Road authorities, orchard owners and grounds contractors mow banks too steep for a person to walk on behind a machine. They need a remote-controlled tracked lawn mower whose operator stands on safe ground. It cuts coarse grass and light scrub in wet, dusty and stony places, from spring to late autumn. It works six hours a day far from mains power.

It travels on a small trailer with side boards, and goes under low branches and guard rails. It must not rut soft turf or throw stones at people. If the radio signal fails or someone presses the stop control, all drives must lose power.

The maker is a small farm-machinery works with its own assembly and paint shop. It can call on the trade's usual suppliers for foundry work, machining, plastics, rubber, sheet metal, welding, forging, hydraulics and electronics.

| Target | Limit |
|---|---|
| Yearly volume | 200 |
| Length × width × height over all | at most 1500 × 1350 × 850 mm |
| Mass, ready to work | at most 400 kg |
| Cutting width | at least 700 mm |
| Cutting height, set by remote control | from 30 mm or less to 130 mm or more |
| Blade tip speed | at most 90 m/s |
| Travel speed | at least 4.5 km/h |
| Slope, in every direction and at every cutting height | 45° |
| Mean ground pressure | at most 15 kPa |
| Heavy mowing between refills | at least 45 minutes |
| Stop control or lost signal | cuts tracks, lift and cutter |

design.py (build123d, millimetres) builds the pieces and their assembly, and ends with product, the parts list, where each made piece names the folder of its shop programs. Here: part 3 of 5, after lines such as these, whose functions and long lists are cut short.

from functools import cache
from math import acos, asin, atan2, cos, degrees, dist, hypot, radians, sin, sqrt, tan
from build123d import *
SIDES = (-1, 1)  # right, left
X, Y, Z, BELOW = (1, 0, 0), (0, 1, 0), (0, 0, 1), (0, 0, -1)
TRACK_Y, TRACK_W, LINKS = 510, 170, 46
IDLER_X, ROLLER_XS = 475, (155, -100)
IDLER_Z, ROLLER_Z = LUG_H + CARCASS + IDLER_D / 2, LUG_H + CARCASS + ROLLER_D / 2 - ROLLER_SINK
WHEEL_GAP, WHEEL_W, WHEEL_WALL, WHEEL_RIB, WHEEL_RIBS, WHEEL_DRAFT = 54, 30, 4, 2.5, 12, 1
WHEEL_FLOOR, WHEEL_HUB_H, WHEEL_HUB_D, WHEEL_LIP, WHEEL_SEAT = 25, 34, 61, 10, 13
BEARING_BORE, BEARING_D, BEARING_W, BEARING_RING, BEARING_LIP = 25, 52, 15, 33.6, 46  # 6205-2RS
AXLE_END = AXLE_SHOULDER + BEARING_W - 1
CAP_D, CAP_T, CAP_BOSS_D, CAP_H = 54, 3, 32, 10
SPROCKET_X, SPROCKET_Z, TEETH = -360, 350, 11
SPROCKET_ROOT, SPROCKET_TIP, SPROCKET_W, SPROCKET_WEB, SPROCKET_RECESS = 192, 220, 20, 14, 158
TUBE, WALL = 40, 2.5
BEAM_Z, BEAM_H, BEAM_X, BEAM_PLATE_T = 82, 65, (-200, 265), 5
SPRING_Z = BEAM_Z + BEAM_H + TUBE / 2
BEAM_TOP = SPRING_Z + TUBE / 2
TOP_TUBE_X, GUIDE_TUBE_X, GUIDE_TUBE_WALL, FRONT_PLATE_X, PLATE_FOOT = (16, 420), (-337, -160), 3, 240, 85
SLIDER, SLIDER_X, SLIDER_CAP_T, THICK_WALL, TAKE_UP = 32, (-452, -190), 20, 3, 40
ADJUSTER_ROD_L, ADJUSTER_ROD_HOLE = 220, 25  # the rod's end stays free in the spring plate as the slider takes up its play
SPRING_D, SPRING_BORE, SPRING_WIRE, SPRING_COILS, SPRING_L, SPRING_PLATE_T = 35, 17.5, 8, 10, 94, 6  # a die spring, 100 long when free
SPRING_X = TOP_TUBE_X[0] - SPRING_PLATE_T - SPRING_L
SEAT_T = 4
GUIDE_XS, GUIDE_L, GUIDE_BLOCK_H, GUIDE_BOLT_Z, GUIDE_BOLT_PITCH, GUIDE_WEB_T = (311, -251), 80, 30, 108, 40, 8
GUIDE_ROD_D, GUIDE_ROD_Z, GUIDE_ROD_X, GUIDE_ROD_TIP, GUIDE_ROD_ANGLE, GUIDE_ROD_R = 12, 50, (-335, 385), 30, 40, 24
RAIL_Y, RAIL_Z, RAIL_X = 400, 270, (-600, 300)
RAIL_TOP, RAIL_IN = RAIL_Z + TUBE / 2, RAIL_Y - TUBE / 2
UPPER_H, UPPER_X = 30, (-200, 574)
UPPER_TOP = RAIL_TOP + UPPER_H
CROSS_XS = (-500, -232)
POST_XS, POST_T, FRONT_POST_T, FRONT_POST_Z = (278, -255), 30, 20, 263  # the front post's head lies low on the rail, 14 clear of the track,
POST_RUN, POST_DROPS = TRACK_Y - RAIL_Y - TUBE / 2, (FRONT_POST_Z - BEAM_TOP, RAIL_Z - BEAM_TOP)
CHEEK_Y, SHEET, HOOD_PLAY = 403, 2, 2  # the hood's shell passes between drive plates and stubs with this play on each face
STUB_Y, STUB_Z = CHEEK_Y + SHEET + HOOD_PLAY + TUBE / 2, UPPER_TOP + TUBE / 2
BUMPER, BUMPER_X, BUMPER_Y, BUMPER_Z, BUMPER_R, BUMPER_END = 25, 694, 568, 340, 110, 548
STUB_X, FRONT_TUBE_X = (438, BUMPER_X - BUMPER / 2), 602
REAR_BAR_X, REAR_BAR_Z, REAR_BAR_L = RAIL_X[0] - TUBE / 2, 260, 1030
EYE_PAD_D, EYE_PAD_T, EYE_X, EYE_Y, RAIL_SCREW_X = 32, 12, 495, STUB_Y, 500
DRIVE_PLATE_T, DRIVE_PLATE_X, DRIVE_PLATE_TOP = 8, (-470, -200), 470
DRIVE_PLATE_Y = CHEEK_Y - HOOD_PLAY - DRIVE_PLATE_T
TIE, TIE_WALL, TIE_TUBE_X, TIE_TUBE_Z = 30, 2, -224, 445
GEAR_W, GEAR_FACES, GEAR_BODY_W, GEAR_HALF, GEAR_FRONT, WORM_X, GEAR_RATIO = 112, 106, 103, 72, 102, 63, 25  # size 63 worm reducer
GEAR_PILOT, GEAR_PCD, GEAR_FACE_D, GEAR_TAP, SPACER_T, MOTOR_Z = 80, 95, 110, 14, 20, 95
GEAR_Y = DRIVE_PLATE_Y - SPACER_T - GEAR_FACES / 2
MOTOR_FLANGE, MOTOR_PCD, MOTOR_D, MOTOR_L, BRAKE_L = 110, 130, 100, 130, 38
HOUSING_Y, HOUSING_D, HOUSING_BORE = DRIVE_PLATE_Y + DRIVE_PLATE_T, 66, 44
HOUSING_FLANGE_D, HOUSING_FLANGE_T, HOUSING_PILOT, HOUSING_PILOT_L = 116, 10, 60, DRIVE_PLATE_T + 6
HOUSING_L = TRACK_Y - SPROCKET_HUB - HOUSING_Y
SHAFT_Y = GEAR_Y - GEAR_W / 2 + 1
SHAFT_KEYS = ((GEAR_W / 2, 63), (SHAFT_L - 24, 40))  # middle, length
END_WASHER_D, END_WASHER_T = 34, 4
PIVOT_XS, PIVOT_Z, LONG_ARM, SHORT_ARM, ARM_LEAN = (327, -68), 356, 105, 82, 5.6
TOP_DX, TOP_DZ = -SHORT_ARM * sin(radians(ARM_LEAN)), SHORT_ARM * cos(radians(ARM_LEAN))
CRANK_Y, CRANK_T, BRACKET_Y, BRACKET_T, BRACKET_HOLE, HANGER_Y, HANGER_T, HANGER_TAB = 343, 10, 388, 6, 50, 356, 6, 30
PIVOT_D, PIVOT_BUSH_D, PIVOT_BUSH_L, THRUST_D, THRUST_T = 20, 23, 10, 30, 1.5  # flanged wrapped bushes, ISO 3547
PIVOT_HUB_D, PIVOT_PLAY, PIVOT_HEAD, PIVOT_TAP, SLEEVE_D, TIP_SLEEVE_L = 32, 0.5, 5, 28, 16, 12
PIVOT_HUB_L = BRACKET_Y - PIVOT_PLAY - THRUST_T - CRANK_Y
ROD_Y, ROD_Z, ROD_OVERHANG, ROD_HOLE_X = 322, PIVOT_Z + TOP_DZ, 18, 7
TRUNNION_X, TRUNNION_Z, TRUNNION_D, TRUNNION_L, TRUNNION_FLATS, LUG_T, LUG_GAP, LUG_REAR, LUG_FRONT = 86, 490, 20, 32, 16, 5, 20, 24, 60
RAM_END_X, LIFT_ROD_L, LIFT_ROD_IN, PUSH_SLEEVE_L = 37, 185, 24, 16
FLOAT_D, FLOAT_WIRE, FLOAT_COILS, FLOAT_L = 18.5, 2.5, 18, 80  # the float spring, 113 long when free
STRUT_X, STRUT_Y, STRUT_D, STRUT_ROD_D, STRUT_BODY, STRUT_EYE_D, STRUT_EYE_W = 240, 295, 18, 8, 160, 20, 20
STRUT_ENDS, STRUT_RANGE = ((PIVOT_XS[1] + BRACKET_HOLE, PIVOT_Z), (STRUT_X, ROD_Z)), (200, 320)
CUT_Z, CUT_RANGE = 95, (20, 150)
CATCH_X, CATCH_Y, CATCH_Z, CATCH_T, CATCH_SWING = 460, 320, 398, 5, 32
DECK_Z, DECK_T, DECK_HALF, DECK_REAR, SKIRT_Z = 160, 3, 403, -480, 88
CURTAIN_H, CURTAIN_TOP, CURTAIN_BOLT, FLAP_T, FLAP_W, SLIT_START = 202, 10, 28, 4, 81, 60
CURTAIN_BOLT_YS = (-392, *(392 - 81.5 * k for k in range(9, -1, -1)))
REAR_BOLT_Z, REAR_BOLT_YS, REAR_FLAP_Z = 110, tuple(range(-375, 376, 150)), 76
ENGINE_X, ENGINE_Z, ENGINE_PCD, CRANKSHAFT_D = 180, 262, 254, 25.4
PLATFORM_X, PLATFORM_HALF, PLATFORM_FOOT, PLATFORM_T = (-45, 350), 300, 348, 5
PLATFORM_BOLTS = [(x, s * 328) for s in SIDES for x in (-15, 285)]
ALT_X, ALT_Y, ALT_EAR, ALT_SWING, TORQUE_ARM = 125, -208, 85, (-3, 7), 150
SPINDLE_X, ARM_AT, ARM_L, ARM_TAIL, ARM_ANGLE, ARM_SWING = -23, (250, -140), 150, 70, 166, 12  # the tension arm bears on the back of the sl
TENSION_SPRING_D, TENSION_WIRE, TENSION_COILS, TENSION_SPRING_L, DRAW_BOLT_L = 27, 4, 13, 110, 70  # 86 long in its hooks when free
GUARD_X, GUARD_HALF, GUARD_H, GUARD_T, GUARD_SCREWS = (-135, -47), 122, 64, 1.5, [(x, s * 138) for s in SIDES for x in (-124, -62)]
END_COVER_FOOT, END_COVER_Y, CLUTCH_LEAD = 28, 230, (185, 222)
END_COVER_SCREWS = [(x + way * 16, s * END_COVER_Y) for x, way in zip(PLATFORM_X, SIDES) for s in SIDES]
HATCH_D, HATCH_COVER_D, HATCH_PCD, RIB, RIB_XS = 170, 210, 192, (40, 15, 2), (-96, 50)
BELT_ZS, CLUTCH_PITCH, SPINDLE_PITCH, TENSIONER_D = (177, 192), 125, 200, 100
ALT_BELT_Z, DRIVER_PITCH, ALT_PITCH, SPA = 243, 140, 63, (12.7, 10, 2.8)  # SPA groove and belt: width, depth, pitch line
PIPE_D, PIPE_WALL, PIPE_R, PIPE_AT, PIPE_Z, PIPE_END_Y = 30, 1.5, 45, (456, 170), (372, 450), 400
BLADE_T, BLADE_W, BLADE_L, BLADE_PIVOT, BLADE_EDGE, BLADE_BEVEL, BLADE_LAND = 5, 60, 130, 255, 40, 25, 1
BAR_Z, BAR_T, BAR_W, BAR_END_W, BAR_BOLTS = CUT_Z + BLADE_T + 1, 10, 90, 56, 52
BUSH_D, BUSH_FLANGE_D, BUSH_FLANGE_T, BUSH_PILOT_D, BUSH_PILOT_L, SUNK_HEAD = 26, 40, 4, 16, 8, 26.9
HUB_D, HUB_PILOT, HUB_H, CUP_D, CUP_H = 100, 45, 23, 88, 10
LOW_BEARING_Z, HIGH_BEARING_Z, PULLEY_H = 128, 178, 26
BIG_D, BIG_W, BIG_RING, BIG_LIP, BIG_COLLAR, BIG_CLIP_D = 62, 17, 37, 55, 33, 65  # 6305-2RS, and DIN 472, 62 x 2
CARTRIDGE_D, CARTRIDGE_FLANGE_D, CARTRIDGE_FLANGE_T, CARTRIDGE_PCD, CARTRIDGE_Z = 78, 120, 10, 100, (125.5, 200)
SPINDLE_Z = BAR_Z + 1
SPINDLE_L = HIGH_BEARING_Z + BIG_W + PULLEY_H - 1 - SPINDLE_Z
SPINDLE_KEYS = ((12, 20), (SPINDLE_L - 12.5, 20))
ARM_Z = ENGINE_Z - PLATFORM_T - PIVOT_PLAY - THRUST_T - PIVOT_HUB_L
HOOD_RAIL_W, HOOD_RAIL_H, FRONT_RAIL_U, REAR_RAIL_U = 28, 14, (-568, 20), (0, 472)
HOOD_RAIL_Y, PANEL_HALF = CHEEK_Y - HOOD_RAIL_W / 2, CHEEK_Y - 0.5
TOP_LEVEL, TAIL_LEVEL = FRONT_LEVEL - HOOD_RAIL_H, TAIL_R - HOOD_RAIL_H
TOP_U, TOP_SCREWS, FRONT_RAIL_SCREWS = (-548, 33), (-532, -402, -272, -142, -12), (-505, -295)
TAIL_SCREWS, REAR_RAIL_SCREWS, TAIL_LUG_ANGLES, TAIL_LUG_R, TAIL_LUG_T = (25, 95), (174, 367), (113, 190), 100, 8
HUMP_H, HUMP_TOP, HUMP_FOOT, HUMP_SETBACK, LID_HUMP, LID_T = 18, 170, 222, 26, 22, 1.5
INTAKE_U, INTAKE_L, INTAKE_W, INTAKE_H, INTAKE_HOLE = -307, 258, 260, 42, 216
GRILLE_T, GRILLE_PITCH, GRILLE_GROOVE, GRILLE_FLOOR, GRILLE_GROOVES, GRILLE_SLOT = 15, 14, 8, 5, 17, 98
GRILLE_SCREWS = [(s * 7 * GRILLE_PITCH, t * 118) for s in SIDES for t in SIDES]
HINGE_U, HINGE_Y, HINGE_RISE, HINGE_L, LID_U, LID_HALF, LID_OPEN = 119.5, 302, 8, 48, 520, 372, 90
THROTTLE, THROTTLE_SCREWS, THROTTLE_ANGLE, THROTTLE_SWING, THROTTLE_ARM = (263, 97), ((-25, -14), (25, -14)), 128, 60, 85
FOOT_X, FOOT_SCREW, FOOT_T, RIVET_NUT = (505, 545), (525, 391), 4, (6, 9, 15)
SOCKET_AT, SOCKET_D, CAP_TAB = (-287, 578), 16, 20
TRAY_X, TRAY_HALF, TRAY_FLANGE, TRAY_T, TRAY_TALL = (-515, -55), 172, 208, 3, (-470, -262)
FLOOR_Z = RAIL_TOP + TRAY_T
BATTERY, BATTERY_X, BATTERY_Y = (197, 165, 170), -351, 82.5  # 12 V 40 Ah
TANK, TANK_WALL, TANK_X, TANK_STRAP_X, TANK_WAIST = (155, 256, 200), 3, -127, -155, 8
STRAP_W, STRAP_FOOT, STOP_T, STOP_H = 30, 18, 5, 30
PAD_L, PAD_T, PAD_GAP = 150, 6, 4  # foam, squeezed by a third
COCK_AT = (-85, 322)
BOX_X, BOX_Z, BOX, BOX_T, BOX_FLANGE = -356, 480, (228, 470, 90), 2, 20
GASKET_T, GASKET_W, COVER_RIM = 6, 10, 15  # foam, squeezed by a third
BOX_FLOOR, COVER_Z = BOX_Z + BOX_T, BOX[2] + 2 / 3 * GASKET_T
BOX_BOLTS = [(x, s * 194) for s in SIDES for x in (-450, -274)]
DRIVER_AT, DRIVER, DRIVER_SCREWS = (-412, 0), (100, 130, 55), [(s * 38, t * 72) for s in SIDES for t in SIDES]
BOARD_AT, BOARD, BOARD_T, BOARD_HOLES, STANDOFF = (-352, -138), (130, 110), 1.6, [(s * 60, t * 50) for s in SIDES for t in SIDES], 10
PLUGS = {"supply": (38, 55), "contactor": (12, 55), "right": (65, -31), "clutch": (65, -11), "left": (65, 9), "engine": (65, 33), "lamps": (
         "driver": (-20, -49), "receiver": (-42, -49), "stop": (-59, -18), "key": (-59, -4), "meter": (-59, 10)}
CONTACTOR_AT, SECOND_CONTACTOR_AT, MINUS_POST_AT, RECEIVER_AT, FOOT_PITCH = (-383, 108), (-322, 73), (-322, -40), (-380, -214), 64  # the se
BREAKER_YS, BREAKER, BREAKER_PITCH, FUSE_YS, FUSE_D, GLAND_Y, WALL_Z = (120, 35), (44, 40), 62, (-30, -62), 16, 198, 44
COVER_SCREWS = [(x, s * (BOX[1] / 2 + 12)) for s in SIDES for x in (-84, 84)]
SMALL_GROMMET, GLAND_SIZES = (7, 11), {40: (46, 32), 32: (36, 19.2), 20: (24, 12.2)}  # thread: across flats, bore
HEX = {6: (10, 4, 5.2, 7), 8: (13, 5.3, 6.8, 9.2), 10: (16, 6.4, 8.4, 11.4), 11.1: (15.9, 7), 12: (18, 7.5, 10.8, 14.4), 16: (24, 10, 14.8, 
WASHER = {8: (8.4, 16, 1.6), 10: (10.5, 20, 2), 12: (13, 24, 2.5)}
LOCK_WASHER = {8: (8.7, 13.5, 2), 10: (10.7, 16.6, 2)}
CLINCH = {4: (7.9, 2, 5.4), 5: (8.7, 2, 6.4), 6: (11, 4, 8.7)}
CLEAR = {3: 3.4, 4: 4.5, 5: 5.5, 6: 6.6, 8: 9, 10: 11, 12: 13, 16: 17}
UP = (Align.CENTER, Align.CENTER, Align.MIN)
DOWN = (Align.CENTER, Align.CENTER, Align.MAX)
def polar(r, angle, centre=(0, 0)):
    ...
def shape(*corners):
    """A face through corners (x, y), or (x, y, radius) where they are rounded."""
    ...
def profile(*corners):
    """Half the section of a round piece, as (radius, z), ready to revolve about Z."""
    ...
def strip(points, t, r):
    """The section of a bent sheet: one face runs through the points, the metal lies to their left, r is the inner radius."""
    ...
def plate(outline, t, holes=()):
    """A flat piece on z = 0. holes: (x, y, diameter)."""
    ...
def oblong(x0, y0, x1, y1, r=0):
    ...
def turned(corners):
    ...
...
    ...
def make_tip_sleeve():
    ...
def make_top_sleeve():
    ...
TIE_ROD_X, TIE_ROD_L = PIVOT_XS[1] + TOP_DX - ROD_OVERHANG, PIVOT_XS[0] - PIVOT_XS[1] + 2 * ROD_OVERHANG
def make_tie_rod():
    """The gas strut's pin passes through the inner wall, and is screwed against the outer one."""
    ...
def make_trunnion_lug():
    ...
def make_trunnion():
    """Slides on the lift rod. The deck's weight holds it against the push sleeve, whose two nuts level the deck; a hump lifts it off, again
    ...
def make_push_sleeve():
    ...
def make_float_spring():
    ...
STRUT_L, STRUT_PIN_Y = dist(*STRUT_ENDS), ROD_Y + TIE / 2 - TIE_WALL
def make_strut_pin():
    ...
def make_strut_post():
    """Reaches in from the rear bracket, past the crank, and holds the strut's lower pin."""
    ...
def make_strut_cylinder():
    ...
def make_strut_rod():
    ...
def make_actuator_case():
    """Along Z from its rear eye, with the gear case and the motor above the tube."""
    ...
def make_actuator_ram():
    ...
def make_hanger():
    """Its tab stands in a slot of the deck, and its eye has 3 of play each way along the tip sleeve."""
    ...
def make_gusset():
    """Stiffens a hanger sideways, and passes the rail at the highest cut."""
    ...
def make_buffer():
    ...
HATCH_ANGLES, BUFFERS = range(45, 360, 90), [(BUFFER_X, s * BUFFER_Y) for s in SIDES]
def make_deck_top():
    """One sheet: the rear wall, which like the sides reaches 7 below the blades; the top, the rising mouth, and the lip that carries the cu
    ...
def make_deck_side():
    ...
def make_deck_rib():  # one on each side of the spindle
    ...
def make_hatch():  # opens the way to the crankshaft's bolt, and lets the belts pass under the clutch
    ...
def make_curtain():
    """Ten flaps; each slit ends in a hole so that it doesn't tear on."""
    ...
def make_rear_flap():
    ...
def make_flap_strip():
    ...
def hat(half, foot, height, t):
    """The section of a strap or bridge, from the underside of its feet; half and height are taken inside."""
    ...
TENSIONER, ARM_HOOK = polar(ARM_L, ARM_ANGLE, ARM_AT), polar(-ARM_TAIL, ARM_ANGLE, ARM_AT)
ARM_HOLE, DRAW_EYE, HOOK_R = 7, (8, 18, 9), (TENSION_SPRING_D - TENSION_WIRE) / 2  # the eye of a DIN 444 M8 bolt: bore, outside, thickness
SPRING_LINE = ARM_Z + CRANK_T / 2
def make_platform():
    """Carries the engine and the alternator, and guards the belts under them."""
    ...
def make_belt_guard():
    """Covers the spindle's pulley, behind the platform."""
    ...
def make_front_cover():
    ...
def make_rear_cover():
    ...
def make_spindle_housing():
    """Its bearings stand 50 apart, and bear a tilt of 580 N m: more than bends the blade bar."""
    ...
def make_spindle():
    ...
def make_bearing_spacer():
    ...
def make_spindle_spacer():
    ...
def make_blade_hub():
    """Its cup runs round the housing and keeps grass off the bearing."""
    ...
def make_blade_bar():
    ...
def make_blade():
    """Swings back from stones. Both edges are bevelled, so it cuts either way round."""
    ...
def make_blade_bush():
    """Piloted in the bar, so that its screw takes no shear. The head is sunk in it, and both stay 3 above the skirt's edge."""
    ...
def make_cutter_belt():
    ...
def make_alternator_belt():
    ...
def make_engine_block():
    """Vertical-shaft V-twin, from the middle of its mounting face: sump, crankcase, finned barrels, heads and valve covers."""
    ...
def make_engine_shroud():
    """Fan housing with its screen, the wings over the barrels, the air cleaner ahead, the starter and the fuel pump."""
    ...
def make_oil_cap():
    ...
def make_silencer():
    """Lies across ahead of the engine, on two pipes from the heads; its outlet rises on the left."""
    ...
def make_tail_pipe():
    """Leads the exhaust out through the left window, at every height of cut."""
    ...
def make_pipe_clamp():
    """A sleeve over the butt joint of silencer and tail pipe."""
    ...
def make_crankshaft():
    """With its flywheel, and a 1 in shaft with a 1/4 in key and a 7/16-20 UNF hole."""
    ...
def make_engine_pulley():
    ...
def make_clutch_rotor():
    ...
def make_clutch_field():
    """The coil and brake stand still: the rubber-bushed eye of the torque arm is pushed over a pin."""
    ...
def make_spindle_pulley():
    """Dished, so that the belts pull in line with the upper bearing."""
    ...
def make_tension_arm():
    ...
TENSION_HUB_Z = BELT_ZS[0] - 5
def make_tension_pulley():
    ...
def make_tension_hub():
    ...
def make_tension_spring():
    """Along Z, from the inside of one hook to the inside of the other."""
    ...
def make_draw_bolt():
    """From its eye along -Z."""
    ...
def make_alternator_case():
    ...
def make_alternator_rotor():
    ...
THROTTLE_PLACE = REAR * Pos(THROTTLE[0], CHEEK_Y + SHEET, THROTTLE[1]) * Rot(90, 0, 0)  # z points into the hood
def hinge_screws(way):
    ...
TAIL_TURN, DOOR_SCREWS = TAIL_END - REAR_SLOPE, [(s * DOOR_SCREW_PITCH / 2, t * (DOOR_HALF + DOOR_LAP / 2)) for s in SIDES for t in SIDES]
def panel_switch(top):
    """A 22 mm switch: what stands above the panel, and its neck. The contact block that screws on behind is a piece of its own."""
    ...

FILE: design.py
def make_key_switch():
    with BuildPart() as part:
        add(panel_switch([(15, 0), (15, 12), (0, 12)]))
        extrude(Plane.XZ * shape((-5, 12), (5, 12), (14, 24, 4), (14, 42, 10), (-14, 42, 10), (-14, 24, 4)), amount=4, both=True)
    return part.part


def make_contact_block():
    with BuildPart() as part:
        Box(30, 40, 36, align=DOWN)
    return part.part


def make_antenna():
    return turned([(0, -12), (3.15, -12), (3.15, -5), (6, -5), (6, -SHEET), (3.15, -SHEET), (3.15, 0), (6, 0), (6, 14), (4.5, 66, 2), (0, 66)])


def make_meter():
    with BuildPart() as part:
        Box(30, 49, 2, align=UP)
        Box(26.8, 45.8, 22, align=DOWN)
    return part.part


# ---------------------------------------------------------------- batteries, tank and control bay

BATTERY_HALF, TANK_HALF = BATTERY[0] / 2 + PAD_GAP, TANK[1] / 2 + PAD_GAP
STRAP_SCREWS = [*((BATTERY_X - BATTERY_HALF - STRAP_FOOT, s * BATTERY_Y) for s in SIDES), *((TANK_STRAP_X, s * (TANK_HALF + STRAP_FOOT)) for s in SIDES)]
STOP_X = BATTERY_X + BATTERY_HALF + 2 * SHEET + 1

def make_battery_tray():
    """Its walls carry the control tray, and run forward as ribs beside the tank."""
    top, low = BOX_Z - RAIL_TOP - TRAY_T, 32
    section = strip([(-TRAY_FLANGE, top), (-TRAY_HALF, top), (-TRAY_HALF, 0), (TRAY_HALF, 0), (TRAY_HALF, top), (TRAY_FLANGE, top)], TRAY_T, TRAY_T)
    side = shape((TRAY_X[0], -1), (TRAY_X[1], -1), (TRAY_X[1], low), (TRAY_TALL[1], 100, 10), (TRAY_TALL[1], top + 10), (TRAY_TALL[0], top + 10), (TRAY_TALL[0], low + 20, 10), (TRAY_X[0], low))
    with BuildPart() as part:
        extrude(Plane.YZ.offset(TRAY_X[0]) * section, amount=span(TRAY_X), dir=(1, 0, 0))
        extrude(Plane.XZ * side, amount=TRAY_FLANGE, both=True, mode=Mode.INTERSECT)
        extrude(Plane.XZ * oblong(TRAY_TALL[0] + 35, 45, TRAY_TALL[1] - 35, top - 35, 20), amount=TRAY_FLANGE, both=True, mode=Mode.SUBTRACT)
        with Locations(*((x, y, 0) for x, y in STRAP_SCREWS), *((x, y, top) for x, y in BOX_BOLTS)):
            Cylinder(CLINCH[6][2] / 2, TRAY_T, align=UP, mode=Mode.SUBTRACT)
    return part.part


def make_battery_stop():
    """The straps' front feet hook under its notches, so that each battery slides out through the tail's door once one screw is undone."""
    half = BATTERY_Y + STRAP_W
    with BuildPart() as part:
        with BuildSketch():
            add(shape((-half, 0), (half, 0), (half, STOP_H, 6), (-half, STOP_H, 6)))
            with Locations(*((s * BATTERY_Y, 0) for s in SIDES)):
                Rectangle(STRAP_W + 2, 2 * SHEET + 1.2, mode=Mode.SUBTRACT)
        extrude(amount=STOP_T)
    return part.part


def strap(half, height):
    with BuildPart() as part:
        extrude(Plane.YZ * hat(half, half + 1.5 * STRAP_FOOT, height, SHEET), amount=STRAP_W / 2, both=True)
        with Locations(*((0, s * (half + STRAP_FOOT)) for s in SIDES)):
            Hole(CLEAR[6] / 2)
    return part.part


BATTERY_STRAP, TANK_STRAP = (BATTERY_HALF, BATTERY[2] + PAD_GAP), (TANK_HALF, TANK[2] - TANK_WAIST + PAD_GAP)


def lining(half, height):
    """Foam strip inside a strap, which takes up the tolerance of what it holds."""
    with BuildPart() as part:
        extrude(Plane.YZ * strip([(half, height - PAD_L), (half, height), (-half, height), (-half, height - PAD_L)], PAD_T, SHEET), amount=STRAP_W / 2, both=True)
    return part.part


def make_battery_lining():
    return lining(*BATTERY_STRAP)


def make_tank_lining():
    return lining(*TANK_STRAP)


def make_side_pad():
    with BuildPart() as part:
        Box(PAD_L, STRAP_W, PAD_T, align=UP)
    return part.part


def make_battery_strap():
    return strap(*BATTERY_STRAP)


def make_tank_strap():
    return strap(*TANK_STRAP)


def make_battery():
    with BuildPart() as part:
        Box(*BATTERY, align=UP)
        fillet(part.edges(), 4)
        with Locations(*((12 - BATTERY[0] / 2, s * 58, BATTERY[2]) for s in SIDES)):
            Box(26, 30, 18, align=DOWN, mode=Mode.SUBTRACT)
            with Locations((0, 0, -18)):
                Cylinder(7, 12, align=UP)  # terminals
    return part.part


def make_tank():
    waist = (TANK_STRAP_X - TANK_X, 0, TANK[2])
    with BuildPart(mode=Mode.PRIVATE) as room:
        with Locations((0, 0, TANK_WALL)):
            Box(*(size - 2 * TANK_WALL for size in TANK), align=UP)
        fillet(room.edges(), 16 - TANK_WALL)
        with Locations(waist):
            Box(STRAP_W + 1 + 2 * TANK_WALL, TANK[1], TANK_WAIST + TANK_WALL, align=DOWN, mode=Mode.SUBTRACT)
    with BuildPart() as part:
        Box(*TANK, align=UP)
        fillet(part.edges(), 16)
        add(room.part, mode=Mode.SUBTRACT)
        with Locations(waist):
            Box(STRAP_W + 1, TANK[1], TANK_WAIST, align=DOWN, mode=Mode.SUBTRACT)  # the strap's seat
        with Locations((28, 60, TANK[2] - 2)):
            Cylinder(24, 16, align=UP)
            with Locations((0, 0, 16)):
                Cylinder(33, 20, align=UP)  # cap
        with Locations((COCK_AT[0] - TANK_X, -TANK[1] / 2 - 12, COCK_AT[1] - FLOOR_Z)):  # the cock, with its lever and its barb
            Cylinder(9, 28, rotation=(90, 0, 0))
            with Locations((0, -17, 0)):
                Box(30, 6, 8)
            Cylinder(4, 24, align=UP)
    return part.part


# In the control tray's frame; z points out through the wall.
def on_front_wall(y):
    return forward(BOX[0] / 2, y, WALL_Z)


GLANDS = {40: [on_front_wall(s * GLAND_Y) for s in SIDES],
          32: [*(outward(s, -78, BOX[1] / 2, 30) for s in SIDES), forward(-BOX[0] / 2, -200, 52, -1)],
          20: [forward(-BOX[0] / 2, s * 140, 60, -1) for s in SIDES]}
BREAKERS, FUSES = [on_front_wall(y) for y in BREAKER_YS], [on_front_wall(y) for y in FUSE_YS]
BREAKER_SCREWS = [p * Pos(s * BREAKER_PITCH / 2, 0) for p in BREAKERS for s in SIDES]
BOX_PLACE = Pos(BOX_X, 0, BOX_Z)
MODULE_SCREWS = [*((DRIVER_AT[0] + x, DRIVER_AT[1] + y) for x, y in DRIVER_SCREWS), *((x + s * FOOT_PITCH / 2, y) for x, y in (CONTACTOR_AT, MINUS_POST_AT) for s in SIDES),
                 *((SECOND_CONTACTOR_AT[0], SECOND_CONTACTOR_AT[1] + s * FOOT_PITCH / 2) for s in SIDES)]
BOARD_SCREWS = [(BOARD_AT[0] + x, BOARD_AT[1] + y) for x, y in BOARD_HOLES]
COVER = (BOX[0] + 3 * GASKET_W, BOX[1] + 2 * (BOX_FLANGE + 3 * BOX_T))


def make_control_tray():
    """Welded tight at its corners. The driver sheds its heat through the floor, and the screws are set in sealant."""
    with BuildPart() as part:
        add(closed_pan(*BOX, BOX_T, BOX_FLANGE))
        for points, d in ((BOX_BOLTS, CLEAR[6]), (MODULE_SCREWS, CLINCH[4][2]), (BOARD_SCREWS, 4.2)):
            with Locations(*((x - BOX_X, y) for x, y in points)):
                Hole(d / 2)
        with Locations(*COVER_SCREWS):
            Hole(CLINCH[4][2] / 2)
        for places, d in (*((places, d + 0.4) for d, places in GLANDS.items()), (FUSES, FUSE_D + 0.3), (BREAKER_SCREWS, CLINCH[4][2])):
            with Locations(*places):
                Cylinder(d / 2, BOX_T, align=DOWN, mode=Mode.SUBTRACT)
        with Locations(*BREAKERS):
            Box(BREAKER[0] + 1, BREAKER[1] + 1, BOX_T, align=DOWN, mode=Mode.SUBTRACT)
    return part.part


def make_control_cover():
    """Drawn upside down, as it is bent. It has no opening, and its rim hangs over the tray all round."""
    with BuildPart() as part:
        add(closed_pan(*COVER, COVER_RIM, BOX_T))
        with Locations(*COVER_SCREWS):
            Hole(CLEAR[4] / 2)
    return part.part


def make_control_gasket():
    with BuildSketch() as frame:
        RectangleRounded(BOX[0] + GASKET_W, BOX[1] + 2 * BOX_FLANGE, 3)
        RectangleRounded(BOX[0] - GASKET_W, BOX[1] - GASKET_W, 3, mode=Mode.SUBTRACT)
    return plate(frame.sketch, GASKET_T, [(*p, 6) for p in COVER_SCREWS])


def make_grommet():
    a, b = (d / 2 for d in SMALL_GROMMET)
    return turned([(a, 3), (b + 2.5, 3, 1.5), (b + 2.5, 0), (b, 0), (b, -GUARD_T), (b + 1, -GUARD_T), (b, -GUARD_T - 3), (a, -GUARD_T - 3)])


def make_gland(d):  # its rubber insert, which has a hole for each lead, is left out
    flats, bore = GLAND_SIZES[d]
    with BuildPart() as part:
        add(hexagon(flats, 6))
        revolve(profile((0, -10), (d / 2, -10), (d / 2, 9), (flats / 2, 9), (flats / 2, 26, 4), (0, 26)), Axis.Z)
        Hole(bore / 2)
    return part.part


def make_gland_nut(d):
    with BuildPart() as part:
        add(hexagon(d + 6, 6))
        Hole(d / 2)
    return part.part


def make_motor_driver():
    """Its fan stirs the air in the box. A motor's terminals are at each end, and those of the supply in front."""
    with BuildPart() as part:
        Box(DRIVER[0], DRIVER[1] + 28, 3, align=UP)
        Box(*DRIVER, align=UP)
        with Locations(*DRIVER_SCREWS):
            Hole(CLEAR[4] / 2)
        with Locations((0, 0, DRIVER[2])):
            for r in (34, 24, 14):
                Cylinder(r, 6, align=DOWN, mode=Mode.SUBTRACT)
                Cylinder(r - 6, 6, align=DOWN)
    return part.part


def make_control_board():
    return plate(oblong(-BOARD[0] / 2, -BOARD[1] / 2, BOARD[0] / 2, BOARD[1] / 2), BOARD_T, [(x, y, 3.2) for x, y in BOARD_HOLES])


def make_breaker():
    """On the wall, with its lever outside and its two studs inside."""
    with BuildPart() as part:
        extrude(oblong(-BREAKER_PITCH / 2 - 7, -BREAKER[1] / 2 - 4, BREAKER_PITCH / 2 + 7, BREAKER[1] / 2 + 4, 5), amount=3)
        Box(*BREAKER, 14, align=UP)
        Box(8, 28, 22, align=UP)  # lever
        Box(*BREAKER, 30, align=DOWN)
        with GridLocations(26, 1, 2, 1):
            Cylinder(4, 44, align=DOWN)
        with GridLocations(BREAKER_PITCH, 1, 2, 1):
            Hole(CLEAR[4] / 2)
    return part.part


def make_fuse_holder():
    return turned([(0, -40), (6, -40), (6, -12), (FUSE_D / 2, -12), (FUSE_D / 2, 0), (11, 0), (11, 4), (9, 4), (9, 16, 2), (0, 16)])


def stud_block(d, height, studs):
    """A round housing on two feet, with its studs on top."""
    with BuildPart() as part:
        with BuildSketch():
            SlotOverall(FOOT_PITCH + 12, 16)
        extrude(amount=3)
        Cylinder(d / 2, height, align=UP)
        with GridLocations(26, 1, studs, 1):
            Cylinder(4, height + 16, align=UP)
        with GridLocations(FOOT_PITCH, 1, 2, 1):
            Hole(CLEAR[4] / 2)
    return part.part


def make_contactor():
    return stud_block(50, 48, 2)


def make_minus_post():
    return stud_block(34, 24, 1)


def make_receiver():
    with BuildPart() as part:
        Box(46, 28, 14, align=UP)
        fillet(part.edges().filter_by(Axis.Z), 3)
    return part.part


# ---------------------------------------------------------------- assembly: right side first, then left

def wheel_places(xs, z):
    return [outward(s, x, TRACK_Y + way * WHEEL_GAP / 2, z, way) for s in SIDES for x in xs for way in (1, -1)]


def beam_faces(half):
    return [(s, y) for s in SIDES for y in (TRACK_Y + half, TRACK_Y - half - BEAM_PLATE_T)]


def post_places(x, drop):
    return [place((x, s * (RAIL_Y + TUBE / 2), BEAM_TOP + drop), (0, s * POST_RUN, -drop), (0, -s * drop, -POST_RUN)) for s in SIDES]


def lug_pair(x):
    return [upright(s, y, LUG_T, x, TRUNNION_Z) for s in SIDES for y in (ROD_Y + LUG_GAP / 2, ROD_Y - LUG_GAP / 2 - LUG_T)]


def lifted(places, z):
    return [p * Pos(0, 0, z) for p in places]


def behind(places, z):
    """The far face of what a screw passes through, z below its head."""
    return [p * Pos(0, 0, -z) * FLIP for p in places]


def hooked(t):
    """How far the inside of the tension spring's hook stands from the wall of a hole that is t long."""
    r = HOOK_R - TENSION_WIRE / 2
    return r - sqrt(r * r - t * t / 4)


def at(places, *shapes):
    return [p * piece for p in places for piece in shapes]


def on_box(places):
    return [BOX_PLACE * p for p in places]


AXLES = [(s, x, z) for xs, z in (((IDLER_X, -IDLER_X), IDLER_Z), (ROLLER_XS, ROLLER_Z)) for s in SIDES for x in xs]
WHEELS = wheel_places((IDLER_X, -IDLER_X), IDLER_Z) + wheel_places(ROLLER_XS, ROLLER_Z)
EYES = [Pos(x, s * EYE_Y, z + TUBE / 2) for x, z in ((EYE_X, STUB_Z), (REAR_BAR_X, REAR_BAR_Z)) for s in SIDES]
GUIDE_BOLTS = [outward(s, x, TRACK_Y + TUBE / 2 + BEAM_PLATE_T, GUIDE_BOLT_Z) for s in SIDES for guide in GUIDE_XS for x in guide_bolts(guide)]
REDUCERS = [upright(s, GEAR_Y, 0, SPROCKET_X, SPROCKET_Z) for s in SIDES]
MOTORS = [Pos(SPROCKET_X + WORM_X, s * GEAR_Y, SPROCKET_Z + MOTOR_Z) for s in SIDES]
HOUSINGS = [outward(s, SPROCKET_X, HOUSING_Y, SPROCKET_Z) for s in SIDES]
KEYED = [place((SPROCKET_X, 0, SPROCKET_Z), (0, s, 0), (0, 0, 1)) for s in SIDES]  # keys and the first tooth point up
SHAFT_ENDS = [end for p in KEYED for end in (p * Pos(0, 0, TRACK_Y + SPROCKET_W / 2), p * Pos(0, 0, SHAFT_Y - 1) * FLIP)]
PIVOTS = [(s, x) for s in SIDES for x in PIVOT_XS]
POSTS = [*(inward(s, x, BRACKET_Y, PIVOT_Z) for s, x in PIVOTS), downward(*ARM_AT, ENGINE_Z - PLATFORM_T)]  # four cranks and the tension arm
HUBS = lifted(POSTS, PIVOT_PLAY + THRUST_T)
STRUT_SLOPE = degrees(atan2(ROD_Z - PIVOT_Z, STRUT_X - STRUT_ENDS[0][0]))
STRUT_FEET, STRUT_HEADS = ([Pos(x, s * STRUT_Y, z) * Rot(0, way * 90 - STRUT_SLOPE, 0) for s in SIDES] for (x, z), way in zip(STRUT_ENDS, (1, -1)))
STRUT_POSTS = [inward(s, STRUT_ENDS[0][0], BRACKET_Y, PIVOT_Z) for s in SIDES]
STRUT_PINS = [inward(s, x, STRUT_PIN_Y, z) for s in SIDES for x, z in STRUT_ENDS]
TIPS = [outward(s, x - LONG_ARM, CRANK_Y + CRANK_T, PIVOT_Z) for s, x in PIVOTS]
TOPS = [outward(s, x + TOP_DX, CRANK_Y + CRANK_T, ROD_Z) for s, x in PIVOTS]
CLEVIS_BOLTS = [outward(s, TIE_TUBE_X, ROD_Y + LUG_GAP / 2 + LUG_T, TRUNNION_Z) for s in SIDES]
RAMS, TRUNNIONS = ([forward(x, s * ROD_Y, TRUNNION_Z) for s in SIDES] for x in (RAM_END_X, TRUNNION_X))
PUSH_SLEEVES, FLOAT_SPRINGS = behind(TRUNNIONS, TRUNNION_FLATS / 2), lifted(TRUNNIONS, TRUNNION_FLATS / 2)
CATCHES = [Pos(CATCH_X - 16, s * CATCH_Y, DECK_Z) for s in SIDES]
ENGINE, ENGINE_AXIS, ALTERNATOR, CUTTER = Pos(ENGINE_X, 0, ENGINE_Z), Pos(ENGINE_X, 0), Pos(ALT_X, ALT_Y, ENGINE_Z), Pos(SPINDLE_X, 0)
UNDER_PLATFORM = ENGINE_Z - PLATFORM_T
TENSION_SPRING = place((ARM_HOOK[0], ARM_HOOK[1] - ARM_HOLE / 2 + hooked(CRANK_T), SPRING_LINE), (0, -1, 0), Z)
DRAW_BOLT = TENSION_SPRING * Pos(0, 0, TENSION_SPRING_L - hooked(DRAW_EYE[2]) + DRAW_EYE[0] / 2) * FLIP
DRAW_NUT, TAIL_PIPE = outward(-1, ARM_HOOK[0], PLATFORM_HALF, SPRING_LINE), Pos(*PIPE_AT, PIPE_Z[0])
BLADES = [CUTTER * Rot(0, 0, a) * Pos(BLADE_PIVOT, 0, CUT_Z) for a in (0, 180)]
SPINDLE_ENDS = [CUTTER * Pos(0, 0, BAR_Z) * FLIP, CUTTER * Pos(0, 0, SPINDLE_Z + SPINDLE_L + 1)]
BAR_HEADS = [CUTTER * downward(x, y, BAR_Z) for x, y in square(BAR_BOLTS)]
PLATFORM_HEADS = [Pos(x, y, DECK_Z + PLATFORM_T) for x, y in PLATFORM_BOLTS]
CURTAIN_HEADS = [LIP * Pos(CURTAIN_BOLT, y, FLAP_T) for y in CURTAIN_BOLT_YS]
FLAP = forward(DECK_REAR, 0, REAR_BOLT_Z, -1)
TOP, LID, INTAKE = FRONT * Pos(0, 0, TOP_LEVEL), REAR * Pos(0, 0, TAIL_LEVEL), FRONT * Pos(INTAKE_U, 0, TOP_LEVEL + HUMP_H + INTAKE_H)
TOP_HEADS = [TOP * Pos(u, s * HOOD_RAIL_Y, HOOD_RAIL_H) for s in SIDES for u in TOP_SCREWS]
TAIL_HEADS = [LID * Pos(u, s * HOOD_RAIL_Y, HOOD_RAIL_H) for s in SIDES for u in TAIL_SCREWS]
HINGES = [LID * Pos(HINGE_U, s * HINGE_Y, HINGE_RISE) for s in SIDES]
HINGE_HEADS = [LID * Pos(u, y, 4) for way in (-1, 1) for u, y in hinge_screws(way)]
GRILLE_HEADS = [INTAKE * Pos(x, y, GRILLE_FLOOR) for x, y in GRILLE_SCREWS]
THROTTLE_HEADS = [THROTTLE_PLACE * Pos(x, y, -9) * FLIP for x, y in THROTTLE_SCREWS]
LEVER = THROTTLE_PLACE * Pos(0, 0, -4.5) * Rot(0, 0, THROTTLE_ANGLE)
FOOT_HEADS = [Pos(FOOT_SCREW[0], s * FOOT_SCREW[1], UPPER_TOP + FOOT_T) for s in SIDES]
RAIL_HEADS = [outward(s, RAIL_SCREW_X, RAIL_Y + TUBE / 2, RAIL_TOP + UPPER_H / 2) for s in SIDES]
DOOR_HEADS = [UNDER_TAIL * Pos(x, y, SHEET) for x, y in DOOR_SCREWS]
SOCKET_PLACE = place((SOCKET_AT[0], CHEEK_Y + SHEET, SOCKET_AT[1]), Y, BELOW)
GUARD_HEADS = [Pos(x, y, DECK_Z + GUARD_T) for x, y in GUARD_SCREWS + END_COVER_SCREWS]
HATCH_HEADS = [downward(*polar(HATCH_PCD / 2, a, (ENGINE_X, 0)), DECK_Z - 2 * DECK_T) for a in HATCH_ANGLES]
FLAP_HEADS = [FLAP * Pos(y, 0, FLAP_T + DECK_T) for y in REAR_BOLT_YS]
DECK_NUTS = behind(CURTAIN_HEADS, FLAP_T + DECK_T) + behind(FLAP_HEADS, FLAP_T + 2 * DECK_T) + behind(GUARD_HEADS, GUARD_T + DECK_T) + behind(HATCH_HEADS, 2 * DECK_T) + [downward(x, y, DECK_Z - DECK_T) for x, y in BUFFERS]
ENGINE_HEADS = [ENGINE_AXIS * downward(x, y, UNDER_PLATFORM) for x, y in bolt_circle(ENGINE_PCD)]
ALTERNATOR_HEADS = [downward(ALT_X + s * ALT_EAR, ALT_Y, UNDER_PLATFORM) for s in SIDES]
CARTRIDGE_HEADS = [CUTTER * downward(x, y, DECK_Z - DECK_T) for x, y in bolt_circle(CARTRIDGE_PCD)]
STRAPS = [*(Pos(BATTERY_X, s * BATTERY_Y, FLOOR_Z) * Rot(0, 0, 90) for s in SIDES), Pos(TANK_STRAP_X, 0, FLOOR_Z)]
STRAP_HEADS, BOX_HEADS = [Pos(x, y, FLOOR_Z + SHEET) for x, y in STRAP_SCREWS], [Pos(x, y, BOX_FLOOR) for x, y in BOX_BOLTS]
COVER_PLACE = BOX_PLACE * Pos(0, 0, COVER_Z + BOX_T)
COVER_HEADS = [COVER_PLACE * Pos(*p) for p in COVER_SCREWS]
MODULE_HEADS = [*(Pos(x, y, BOX_FLOOR + 3) for x, y in MODULE_SCREWS), *(BOX_PLACE * p * Pos(0, 0, 3) for p in BREAKER_SCREWS)]


def copies(name, *numbers):
    return [f"{name}-{k}" for k in numbers]


def every(name, count, first=1):
    return copies(name, *range(first, first + count))


def side_of(name, count, i):
    """The copies on one side, where each side has count of them."""
    return every(name, count, i * count + 1)


def put(names, way=None, travel=60):
    step = {"put": [names] if isinstance(names, str) else list(names)}
    return {**step, "from": [round(v, 4) for v in way], "travel": travel} if way else step


def aside(group, steps, way, travel):
    return [{"group": group, "steps": steps}, put("@" + group, way, travel)]


def cable(d, finish, *corners):
    """A cable along corners (x, y, z), or (x, y, z, body) where it is fast to another body than the frame; its bends have a radius of 3.3 diameters."""
    points, through = [Vector(*c[:3]) for c in corners], []
    ways = [(b - a).normalized() for a, b in zip(points, points[1:])]
    for corner, p, a, b in zip(corners, points, ways[:1] + ways, ways + ways[-1:]):
        reach = 3.3 * d * tan(radians(a.get_angle(b)) / 2)
        for spot, way in ((p - a * reach, a), (p + b * reach, b))[:1 + (reach > 0.5)]:
            through.append([corner[3] if len(corner) > 3 else "frame", [round(v, 1) for v in spot], [round(v, 3) for v in way]])
    return {"d": d, "finish": finish, "through": through}


def plug(name, z=5, x=0):
    return BOARD_AT[0] + PLUGS[name][0] + x, BOARD_AT[1] + PLUGS[name][1], BOX_Z + STANDOFF + BOARD_T + z


def out_of_box(s, k, d):
    """The two corners between which a lead of diameter d passes a front gland, in the k-th hole of its insert."""
    y, z = polar(9, 60 * k, (s * GLAND_Y, BOX_Z + WALL_Z))
    return [(BOX_X + BOX[0] / 2 + x, y, z) for x in (-12 - 3.3 * d, 28 + 3.3 * d)]


def axis_of(location, way=1):
    return list(location.z_axis.direction * way)


def made(name, material, finish):
    return {name: {"folder": name.lower().replace(" ", "_"), "material": material, "finish": finish}}


def bought(name, what, finish=None, material=None, grams=None, **more):
    known = {"finish": finish, "material": material, "grams": grams}
    return {name: {"bought": what, **{k: v for k, v in known.items() if v}, **more}}


def thread(d, pitch, start, end, male=False):
    return {"male": male, "d": d, "pitch": pitch, "from": list(start), "to": list(end)}


def hinge(name, on, moves, point, axis=(0, 1, 0), **more):
    return {"name": name, "type": "hinge", "on": on, "moves": moves, "at": list(point), "axis": list(axis), **more}


def slide(name, on, moves, point, axis=X, **more):
    return {**hinge(name, on, moves, point, axis, **more), "type": "slide"}


if __name__ == "__main__":
    assembly = Compound(children=[
        *at([forward(RAIL_X[0], s * RAIL_Y, RAIL_Z) for s in SIDES], make_lower_rail()),  # Lower rail
        *at([place((UPPER_X[0], s * RAIL_Y, RAIL_TOP + UPPER_H / 2), X, (0, -s, 0)) for s in SIDES], make_upper_rail()),  # Upper rail
        *at([across(x, RAIL_IN, RAIL_Z) for x in CROSS_XS], make_cross_tube()),  # Cross tube
        across(REAR_BAR_X, REAR_BAR_L / 2, REAR_BAR_Z) * make_rear_bar(),  # Rear bar-1
        *at([forward(STUB_X[0], s * STUB_Y, STUB_Z) for s in SIDES], make_bumper_stub()),  # Bumper stub
        across(FRONT_TUBE_X, STUB_Y - TUBE / 2, BUMPER_Z) * make_front_tube(),  # Front tube-1
        Pos(0, 0, BUMPER_Z) * make_bumper(),  # Bumper-1
        *at(post_places(POST_XS[0], POST_DROPS[0]), make_front_post()),  # Front post
        *at(post_places(POST_XS[1], POST_DROPS[1]), make_post()),  # Post
        *at(EYES, make_eye_pad()),  # Eye pad
        *at(lifted(EYES, EYE_PAD_T), make_eye_bolt()),  # Eye bolt
        *at([upright(s, DRIVE_PLATE_Y, DRIVE_PLATE_T) for s in SIDES], make_drive_plate()),  # Drive plate
        across(TIE_TUBE_X, DRIVE_PLATE_Y, TIE_TUBE_Z) * make_tie_tube(),  # Tie tube-1
        *at(lug_pair(TIE_TUBE_X), make_clevis_lug()),  # Clevis lug
        *at([place((x, s * (BRACKET_Y + BRACKET_T / 2) + way * BRACKET_T / 2, PIVOT_Z), (0, -way, 0), (way, 0, 0)) for s in SIDES for x, way in zip(PIVOT_XS, (1, -1))], make_pivot_bracket()),  # Pivot bracket
        *at([place((CATCH_X, s * RAIL_IN, UPPER_TOP - CATCH_T - 4), x_dir=(-s, 0, 0)) for s in SIDES], make_catch_lug()),  # Catch lug
        *at(behind(RAIL_HEADS, 0), make_washer(*RIVET_NUT)),  # Rail nut
        *at(RAIL_HEADS, make_bolt(6, 12)),  # Rail screw
        *at([*(outward(s, REAR_BAR_X, REAR_BAR_L / 2, REAR_BAR_Z) for s in SIDES), *(forward(STUB_X[0], s * STUB_Y, STUB_Z, -1) for s in SIDES)], make_tube_plug(TUBE, TUBE, WALL)),  # Tube plug
        *at([forward(BUMPER_END, s * BUMPER_Y, BUMPER_Z, -1) for s in SIDES], make_tube_plug(BUMPER, BUMPER, THICK_WALL)),  # Bumper plug

        *at([forward(BEAM_X[0], s * TRACK_Y, BEAM_Z + BEAM_H / 2) for s in SIDES], make_beam_tube()),  # Beam tube
        *at([forward(TOP_TUBE_X[0], s * TRACK_Y, SPRING_Z) for s in SIDES], make_top_tube()),  # Top tube
        *at([forward(GUIDE_TUBE_X[0], s * TRACK_Y, SPRING_Z) for s in SIDES], make_guide_tube()),  # Guide tube
        *at([upright(s, y, BEAM_PLATE_T) for s, y in beam_faces(TUBE / 2)], make_front_beam_plate()),  # Front beam plate
        *at([upright(s, y, BEAM_PLATE_T) for s, y in beam_faces(TUBE / 2)], make_rear_beam_plate()),  # Rear beam plate
        *at([forward(SPRING_X + SPRING_L, s * TRACK_Y, SPRING_Z) for s in SIDES], make_spring_plate()),  # Spring plate
        *at([outward(s, x, TRACK_Y - AXLE_END, z) for s, x, z in AXLES], make_axle()),  # Axle
        *at([forward(SLIDER_X[0], s * TRACK_Y, SPRING_Z) for s in SIDES], make_slider()),  # Slider

        *at([forward(SLIDER_X[1], s * TRACK_Y, SPRING_Z) for s in SIDES], make_slider_cap()),  # Slider cap
        *at([upright(s, y, BEAM_PLATE_T) for s, y in beam_faces(SLIDER / 2)], make_carrier_plate()),  # Carrier plate
        *at([forward(SLIDER_X[1] - 2, s * TRACK_Y, SPRING_Z, -1) for s in SIDES], make_threaded_rod(16, ADJUSTER_ROD_L)),  # Adjuster rod
        *at([forward(SLIDER_X[1] + SLIDER_CAP_T, s * TRACK_Y, SPRING_Z) for s in SIDES], make_nut(16, 8)),  # Rod lock nut
        *at([forward(SPRING_X - SEAT_T, s * TRACK_Y, SPRING_Z, -1) for s in SIDES], make_nut(16)),  # Adjuster nut
        *at([forward(SPRING_X - SEAT_T - HEX[16][2], s * TRACK_Y, SPRING_Z, -1) for s in SIDES], make_nut(16, 8)),  # Adjuster lock nut
        *at([forward(SPRING_X, s * TRACK_Y, SPRING_Z, -1) for s in SIDES], make_spring_seat()),  # Spring seat
        *at([forward(SPRING_X, s * TRACK_Y, SPRING_Z) for s in SIDES], make_track_spring()),  # Track spring
        *at([forward(x - GUIDE_L / 2, s * TRACK_Y, GUIDE_BOLT_Z) for s in SIDES for x in GUIDE_XS], make_guide_block()),  # Guide block
        *at([upright(s, TRACK_Y - GUIDE_WEB_T / 2, GUIDE_WEB_T, x) for s in SIDES for x in GUIDE_XS], make_guide_web()),  # Guide web
        *at([upright(s, TRACK_Y, 0, 0, GUIDE_ROD_Z) for s in SIDES], make_guide_rod()),  # Guide rod
        *at(lifted(GUIDE_BOLTS, 2), make_bolt(10, 65)),  # Guide bolt
        *at(GUIDE_BOLTS, make_washer(*WASHER[10])),  # Guide washer
        *at(behind(GUIDE_BOLTS, TUBE + 2 * BEAM_PLATE_T), make_nut(10, lock=True)),  # Guide nut

        *at(WHEELS[:8], make_idler()),  # Idler
        *at(WHEELS[8:], make_roller()),  # Roller
        *at(lifted(WHEELS, WHEEL_SEAT), make_bearing_inner()),  # Wheel bearing inner
        *at(lifted(WHEELS, WHEEL_SEAT), make_bearing_outer()),  # Wheel bearing outer
        *at(lifted(WHEELS, WHEEL_SEAT + BEARING_W), make_circlip()),  # Wheel circlip
        *at(lifted(WHEELS, WHEEL_SEAT + BEARING_W), make_hub_cap()),  # Hub cap
        *at(lifted(WHEELS, WHEEL_SEAT + BEARING_W + CAP_H), make_bolt(10, 30)),  # Wheel bolt
        *at([upright(s, TRACK_Y, 0) for s in SIDES], make_track()),  # Track

        *at(REDUCERS, make_reducer_case()),  # Reducer case
        *at(lifted(KEYED, GEAR_Y), make_reducer_wheel()),  # Worm wheel
        *at(MOTORS, make_reducer_worm()),  # Worm
        *at(MOTORS, make_motor_stator()),  # Motor stator
        *at(MOTORS, make_motor_rotor()),  # Motor rotor
        *at(lifted(MOTORS, MOTOR_L), make_motor_brake()),  # Motor brake
        *at([p * Pos(x, y, 10) for p in MOTORS for x, y in bolt_circle(MOTOR_PCD)], make_socket_screw(8, 20)),  # Motor screw
        *at(behind(HOUSINGS, DRIVE_PLATE_T), make_reducer_spacer()),  # Reducer spacer
        *at(HOUSINGS, make_drive_housing()),  # Drive housing
        *at([p * Pos(x, y, HOUSING_FLANGE_T) for p in HOUSINGS for x, y in bolt_circle(GEAR_PCD)], make_socket_screw(8, 50)),  # Housing screw
        *at(lifted(KEYED, SHAFT_Y), make_drive_shaft()),  # Drive shaft
        *at(lifted(KEYED, SHAFT_Y + SHAFT_KEYS[0][0]), make_key(SHAFT_KEYS[0][1])),  # Reducer key
        *at(lifted(KEYED, SHAFT_Y + SHAFT_KEYS[1][0]), make_key(SHAFT_KEYS[1][1])),  # Sprocket key
        *at(lifted(HOUSINGS, HOUSING_L - BEARING_W), make_bearing_inner()),  # Drive bearing inner
        *at(lifted(HOUSINGS, HOUSING_L - BEARING_W), make_bearing_outer()),  # Drive bearing outer
        *at(lifted(KEYED, TRACK_Y), make_sprocket()),  # Sprocket
        *at(SHAFT_ENDS + SPINDLE_ENDS, make_end_washer()),  # End washer
        *at(lifted(SHAFT_ENDS + SPINDLE_ENDS, END_WASHER_T) + BAR_HEADS, make_washer(*LOCK_WASHER[10])),  # Lock washer
        *at(lifted(SHAFT_ENDS + SPINDLE_ENDS, END_WASHER_T + LOCK_WASHER[10][2]), make_bolt(10, 25)),  # End bolt

        *at([upright(s, CRANK_Y, CRANK_T, x, PIVOT_Z) for s, x in PIVOTS], make_bell_crank()),  # Bell crank
        *at(HUBS, make_pivot_hub()),  # Pivot hub
        *at([bush for p in HUBS for bush in (p * FLIP, p * Pos(0, 0, PIVOT_HUB_L))], make_pivot_bush()),  # Pivot bush
        *at(POSTS, make_pivot_post()),  # Pivot post
        *at(behind(POSTS[:4], BRACKET_T) + behind(POSTS[4:], PLATFORM_T), make_bolt(12, 30)),  # Pivot bolt
        *at(TIPS, make_tip_sleeve()),  # Tip sleeve
        *at(lifted(TIPS, TIP_SLEEVE_L), make_washer(*WASHER[10])),  # Tip washer
        *at(lifted(TIPS, TIP_SLEEVE_L + WASHER[10][2]), make_bolt(10, 25)),  # Tip bolt
        *at(behind(TOPS, CRANK_T), make_top_sleeve()),  # Top sleeve
        *at(TOPS, make_bolt(10, 65)),  # Top bolt
        *at(behind(TOPS, CRANK_T + TOP_SLEEVE_L), make_washer(*WASHER[10])),  # Top washer
        *at(behind(TOPS, CRANK_T + TOP_SLEEVE_L + WASHER[10][2]), make_nut(10, lock=True)),  # Top nut
        *at([place((TIE_ROD_X, s * ROD_Y, ROD_Z), X, (0, -s, 0)) for s in SIDES], make_tie_rod()),  # Tie rod
        *at(lug_pair(TRUNNION_X), make_trunnion_lug()),  # Trunnion lug
        *at([outward(s, TRUNNION_X, ROD_Y - TRUNNION_L / 2, TRUNNION_Z) for s in SIDES], make_trunnion()),  # Trunnion
        *at([forward(TIE_TUBE_X, s * ROD_Y, TRUNNION_Z) for s in SIDES], make_actuator_case()),  # Actuator case
        *at(RAMS, make_actuator_ram()),  # Actuator ram
        *at(lifted(RAMS, LIFT_ROD_L - LIFT_ROD_IN), make_threaded_rod(12, LIFT_ROD_L)),  # Lift rod
        *at(RAMS, make_nut(12, 6)),  # Ram nut
        *at([p * Pos(0, 0, PUSH_SLEEVE_L + z) for p in PUSH_SLEEVES for z in (0, 6)], make_nut(12, 6)),  # Height nut
        *at(PUSH_SLEEVES, make_push_sleeve()),  # Push sleeve
        *at(FLOAT_SPRINGS, make_float_spring()),  # Float spring
        *at(lifted(FLOAT_SPRINGS, FLOAT_L), make_washer(*WASHER[12])),  # Float washer
        *at(lifted(FLOAT_SPRINGS, FLOAT_L + WASHER[12][2]), make_nut(12, lock=True)),  # Lift rod nut
        *at(CLEVIS_BOLTS, make_shoulder_screw()),  # Clevis screw
        *at(behind(CLEVIS_BOLTS, LUG_GAP + 2 * LUG_T), make_nut(8, lock=True)),  # Clevis nut
        *at(STRUT_FEET, make_strut_cylinder()),  # Strut cylinder
        *at(STRUT_HEADS, make_strut_rod()),  # Strut rod
        *at(STRUT_POSTS, make_strut_post()),  # Strut post
        *at(STRUT_PINS, make_strut_pin()),  # Strut pin
        *at(behind(STRUT_POSTS, BRACKET_T), make_bolt(8, 80)),  # Strut bolt
        *at(behind(STRUT_PINS[1::2], TIE_WALL), make_button_screw(8, 16)),  # Strut screw

        Location() * make_deck_top(),  # Deck top-1
        *at([upright(s, DECK_HALF - DECK_T, DECK_T) for s in SIDES], make_deck_side()),  # Deck side
        *at([upright(s, HANGER_Y, HANGER_T, x - LONG_ARM, PIVOT_Z) for s, x in PIVOTS], make_hanger()),  # Hanger
        *at([forward(x - LONG_ARM - s * HANGER_T / 2, s * (HANGER_Y + HANGER_T), DECK_Z, s) for s, x in PIVOTS], make_gusset()),  # Gusset
        *at([across(x, DECK_HALF - DECK_T, DECK_Z - DECK_T - RIB[1] / 2) for x in RIB_XS], make_deck_rib()),  # Deck rib
        *at(DECK_NUTS, make_clinch_nut(6)),  # Deck nut
        *at([Pos(x, y, DECK_Z) for x, y in BUFFERS], make_buffer()),  # Buffer
        Pos(ENGINE_X, 0, DECK_Z - 2 * DECK_T) * make_hatch(),  # Hatch-1
        *at(HATCH_HEADS, make_button_screw(6, 10)),  # Hatch screw
        *at(lifted(CATCHES, CATCH_Z - 4 - DECK_Z), make_catch_bolt()),  # Catch bolt
        *at(CATCHES + behind(CATCHES, DECK_T), make_nut(16)),  # Catch nut
        LIP * make_curtain(),  # Curtain-1
        *at(CURTAIN_HEADS, make_washer(6.4, 18, 1.6)),  # Curtain washer
        *at(lifted(CURTAIN_HEADS, 1.6), make_button_screw(6, 16)),  # Curtain screw
        FLAP * make_rear_flap(),  # Rear flap-1
        FLAP * Pos(0, 0, FLAP_T) * make_flap_strip(),  # Flap strip-1
        *at(FLAP_HEADS, make_button_screw(6, 16)),  # Flap screw
        CUTTER * make_spindle_housing(),  # Spindle housing-1
        *at(CARTRIDGE_HEADS + ENGINE_HEADS + ALTERNATOR_HEADS, make_washer(*LOCK_WASHER[8])),  # Small lock washer
        *at(lifted(CARTRIDGE_HEADS, LOCK_WASHER[8][2]), make_bolt(8, 16)),  # Spindle housing bolt
        CUTTER * Pos(0, 0, SPINDLE_Z) * make_spindle(),  # Spindle-1
        *at([CUTTER * Pos(0, 0, z) for z in (LOW_BEARING_Z, HIGH_BEARING_Z)], make_bearing_inner(BIG_RING, BIG_W)),  # Spindle bearing inner
        *at([CUTTER * Pos(0, 0, z) for z in (LOW_BEARING_Z, HIGH_BEARING_Z)], make_bearing_outer(BIG_RING, BIG_D, BIG_W)),  # Spindle bearing outer
        CUTTER * Pos(0, 0, LOW_BEARING_Z + BIG_W) * make_bearing_spacer(),  # Bearing spacer-1
        CUTTER * Pos(0, 0, HIGH_BEARING_Z + BIG_W) * make_circlip(BIG_LIP, BIG_CLIP_D),  # Spindle circlip-1
        CUTTER * Pos(0, 0, SPINDLE_Z + SPINDLE_KEYS[0][0]) * make_key(SPINDLE_KEYS[0][1]),  # Hub key-1
        CUTTER * Pos(0, 0, SPINDLE_Z + SPINDLE_KEYS[1][0]) * make_key(SPINDLE_KEYS[1][1]),  # Pulley key-1
        CUTTER * Pos(0, 0, BAR_Z + HUB_H) * make_spindle_spacer(),  # Spindle spacer-1
        CUTTER * Pos(0, 0, BAR_Z) * make_blade_hub(),  # Blade hub-1
        CUTTER * Pos(0, 0, BAR_Z) * make_blade_bar(),  # Blade bar-1
        *at(lifted(BAR_HEADS, LOCK_WASHER[10][2]), make_bolt(10, 25)),  # Bar bolt
        *at(BLADES, make_blade()),  # Blade
        *at(BLADES, make_blade_bush()),  # Blade bush
        *at(behind(BLADES, BUSH_FLANGE_T), make_sunk_screw()),  # Blade bolt
        *at(lifted(BLADES, BAR_Z + BAR_T - CUT_Z), make_washer(*WASHER[12])),  # Blade washer
        *at(lifted(BLADES, BAR_Z + BAR_T - CUT_Z + WASHER[12][2]), make_nut(12, lock=True)),  # Blade nut
        CUTTER * make_spindle_pulley(),  # Spindle pulley-1
        Pos(*TENSIONER) * make_tension_pulley(),  # Tension pulley-1
        Pos(*TENSIONER) * make_tension_hub(),  # Tension hub-1
        Pos(*ARM_AT, ARM_Z) * Rot(0, 0, ARM_ANGLE) * make_tension_arm(),  # Tension arm-1
        downward(*TENSIONER, TENSION_HUB_Z) * make_bolt(10, 50),  # Tension bolt-1
        TENSION_SPRING * make_tension_spring(),  # Tension spring-1
        DRAW_BOLT * make_draw_bolt(),  # Draw bolt-1
        DRAW_NUT * Pos(0, 0, -PLATFORM_T) * FLIP * make_nut(8),  # Draw stop nut-1
        DRAW_NUT * make_washer(*WASHER[8]),  # Draw washer-1
        DRAW_NUT * Pos(0, 0, WASHER[8][2]) * make_nut(8, lock=True),  # Draw nut-1
        *at([Pos(0, 0, z) for z in BELT_ZS], make_cutter_belt()),  # Cutter belt
        Pos(0, 0, DECK_Z) * make_belt_guard(),  # Belt guard-1
        Pos(PLATFORM_X[0], 0, DECK_Z) * Rot(0, 0, 180) * make_rear_cover(),  # Rear cover-1
        Pos(PLATFORM_X[1], 0, DECK_Z) * make_front_cover(),  # Front cover-1
        forward(PLATFORM_X[0] - GUARD_T, *CLUTCH_LEAD, -1) * make_grommet(),  # Small grommet-1
        *at(GUARD_HEADS, make_socket_screw(6, 10)),  # Guard screw

        Pos(0, 0, DECK_Z) * make_platform(),  # Platform-1
        *at(PLATFORM_HEADS, make_bolt(10, 25)),  # Platform bolt
        *at(behind(PLATFORM_HEADS, PLATFORM_T + DECK_T), make_nut(10, lock=True)),  # Platform nut
        ENGINE * make_engine_block(),  # Engine block-1
        ENGINE * make_engine_shroud(),  # Engine shroud-1
        ENGINE * Pos(-143, 165, 190) * make_oil_cap(),  # Oil cap-1
        ENGINE * make_silencer(),  # Silencer-1
        TAIL_PIPE * make_tail_pipe(),  # Tail pipe-1
        TAIL_PIPE * make_pipe_clamp(),  # Pipe clamp-1
        ENGINE * make_crankshaft(),  # Crankshaft-1
        *at(lifted(ENGINE_HEADS, LOCK_WASHER[8][2]), make_bolt(8, 20)),  # Engine bolt
        ENGINE_AXIS * make_engine_pulley(),  # Engine pulley-1
        ENGINE_AXIS * make_clutch_rotor(),  # Clutch rotor-1
        ENGINE_AXIS * make_clutch_field(),  # Clutch field-1
        ENGINE * Pos(TORQUE_ARM, 0) * make_bolt(10, 50),  # Torque pin-1
        downward(ENGINE_X + TORQUE_ARM, 0, UNDER_PLATFORM) * make_nut(10, lock=True),  # Torque pin nut-1
        downward(ENGINE_X, 0, 176) * make_washer(11.5, 36, 4),  # Crankshaft washer-1
        downward(ENGINE_X, 0, 172) * make_bolt(11.1, 32),  # Crankshaft bolt-1
        ALTERNATOR * make_alternator_case(),  # Alternator case-1
        ALTERNATOR * make_alternator_rotor(),  # Alternator rotor-1
        *at(lifted(ALTERNATOR_HEADS, LOCK_WASHER[8][2]), make_bolt(8, 20)),  # Alternator bolt
        Pos(0, 0, ALT_BELT_Z) * make_alternator_belt(),  # Alternator belt-1
